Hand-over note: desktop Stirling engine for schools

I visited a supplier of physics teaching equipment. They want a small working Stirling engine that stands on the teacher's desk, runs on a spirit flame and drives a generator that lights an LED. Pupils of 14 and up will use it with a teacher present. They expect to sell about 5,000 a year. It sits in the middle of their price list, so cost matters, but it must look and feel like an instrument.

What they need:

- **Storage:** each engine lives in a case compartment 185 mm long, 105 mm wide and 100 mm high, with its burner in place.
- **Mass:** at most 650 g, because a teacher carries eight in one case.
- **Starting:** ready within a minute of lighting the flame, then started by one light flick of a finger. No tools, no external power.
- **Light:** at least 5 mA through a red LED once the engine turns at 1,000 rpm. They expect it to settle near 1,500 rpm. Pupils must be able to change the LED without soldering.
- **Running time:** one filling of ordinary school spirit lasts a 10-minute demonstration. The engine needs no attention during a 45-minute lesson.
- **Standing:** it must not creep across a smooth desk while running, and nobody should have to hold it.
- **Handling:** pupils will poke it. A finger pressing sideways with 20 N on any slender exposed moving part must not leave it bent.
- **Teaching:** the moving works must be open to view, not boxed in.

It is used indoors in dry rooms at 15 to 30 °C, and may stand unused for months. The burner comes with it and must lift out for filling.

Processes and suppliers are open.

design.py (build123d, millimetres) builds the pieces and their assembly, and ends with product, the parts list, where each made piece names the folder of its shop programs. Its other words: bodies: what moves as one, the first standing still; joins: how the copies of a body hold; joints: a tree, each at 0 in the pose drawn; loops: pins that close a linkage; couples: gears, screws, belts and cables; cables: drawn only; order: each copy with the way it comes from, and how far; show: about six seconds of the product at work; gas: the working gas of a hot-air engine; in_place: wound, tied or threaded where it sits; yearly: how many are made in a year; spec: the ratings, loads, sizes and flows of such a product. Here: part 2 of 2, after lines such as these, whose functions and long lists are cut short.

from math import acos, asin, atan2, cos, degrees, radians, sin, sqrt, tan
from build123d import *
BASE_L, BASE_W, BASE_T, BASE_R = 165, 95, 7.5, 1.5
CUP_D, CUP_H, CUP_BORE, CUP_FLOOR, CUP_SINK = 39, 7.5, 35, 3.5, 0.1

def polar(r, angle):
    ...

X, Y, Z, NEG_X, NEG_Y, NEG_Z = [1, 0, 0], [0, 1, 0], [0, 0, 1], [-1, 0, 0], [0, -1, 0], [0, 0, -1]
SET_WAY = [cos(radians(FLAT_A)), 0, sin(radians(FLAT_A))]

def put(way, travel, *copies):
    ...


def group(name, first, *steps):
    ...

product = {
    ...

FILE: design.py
    "spec": {"size": [BASE_L, BASE_W, 90], "grams": 680, "volts": 5, "watts": 0.07,
             "hot": {"Wick-1": 800, "Wick cap-1": 120, "Hot tube-1": 425, "Displacer can-1": 290, "Displacer plug-1": 100, "Cooler-1": 80},
             "loads": [{"in": "Hot tube-1", "bar": 0.3}, {"in": "Liner-1", "bar": 0.3}]},

    "order": [
        {"put": ["Base-1"]},
        put(Z, 10, "Cup-1", "Lamp socket-1"), put(NEG_Z, 15, "Base screw-5"), put(Z, 15, "Cup screw-1", "Socket nut-1"),
        group("generator", "Small pulley-1", put(NEG_Y, 12, "Generator-1", "Generator shaft-1"), put(X, 8, "Pulley screw-1")),
        put(Z, 10, "@generator"), put(Z, 26, "Strap-1"),
        put(NEG_Z, 15, "Strap screw-1", "Strap screw-2"), put(Z, 10, "Dome nut-1", "Dome nut-2"),
        put(Z, 10, "LED-1"),
        group("displacer", "Displacer plug-1", put(X, 25, "Displacer can-1")),
        group("clevis", "Clevis-1", put(X, 5, "Displacer rod-1"), put(NEG_X, 10, "Displacer link-1"), put(NEG_Y, 10, "Wrist pin-1")),
        group("hot side", "Cooler-1",
              put(X, 32, "Guide bush-1"), put(NEG_X, 20, "Guard sleeve-1"), put(X, 14, "Tube seal-1"), put(X, 8, "Tube seal-2"),
              put(NEG_X, 55, "@clevis"), put(X, 20, "@displacer"), put(X, 32, "Hot tube-1")),
        group("piston", "Piston yoke-1", put(NEG_X, 10, "Power link-1"), put(Y, 10, "Wrist pin-2"), put(X, 20, "Piston-1", "Liner-1")),
        group("cold side", "Power body-1", put(NEG_X, 20, "@piston"), put(Y, 6, "Bolt seal-1"), put(NEG_Y, 6, "Bolt seal-2")),
        # Both bodies are bolted to their post on the bench, the cooler lying port up in a vee
        group("head", "Cylinder post-1", put(NEG_Y, 20, "@hot side"), put([0, *polar(1, 50)], 30, "@cold side"), put(Y, 45, "Hollow bolt-1")),
        put(Z, 40, "@head"), put(NEG_Z, 15, "Base screw-3", "Base screw-4"),
        group("spindle", "Shaft-1", put(NEG_Y, 15, "Flywheel spacer-2"), put(NEG_Y, 15, "Bearing outer ring-1", "Bearing inner ring-1")),
        group("crank stand", "Bearing post-1",
              put(NEG_Y, 25, "@spindle"), put(Y, 20, "Bearing outer ring-2", "Bearing inner ring-2"),
              put(NEG_Y, 10, "Pulley spacer-1"), put(NEG_Y, 10, "Crank pulley-1"),
              put(Y, 15, "Flywheel spacer-1"), put(Y, 15, "Flywheel-1"), put(SET_WAY, 12, "Set screw-1", "Set screw-2"),
              put(NEG_X, 20, "Clamp screw-1")),
        # The sleeves go into the links once the head stands fast; the wheels then slide between the links and shut them in
        put(Y, 5, "Crank sleeve-1"), put(NEG_Y, 5, "Crank sleeve-2"),
        put(NEG_X, 35, "@crank stand"), put(NEG_Z, 15, "Base screw-1", "Base screw-2"),
        {"put": ["Belt-1"], "in_place": "wound"},  # an endless ring, slipped behind the link's eye and stretched over both pulleys
        put(NEG_Y, 10, "Crank screw-1"), put(Y, 10, "Crank screw-2"),
        put(NEG_Z, 5, "Foot-1", "Foot-2", "Foot-3", "Foot-4"),
        group("burner", "Bottle-1", put(Z, 10, "Wick cap-1"), {"put": ["Wick-1"], "in_place": "threaded"}),
        {"put": ["@burner"], "path": [[0, 0, CUP_H - CUP_FLOOR + 0.2], [0, -40, 0]]},
    ],
    "show": [{"move": {"fly": 180}, "seconds": 1}, {"move": {"fly": 720}, "seconds": 1.5, "steady": True},
             {"move": {"fly": 2880}, "light": True, "seconds": 3.5, "steady": True}],
}
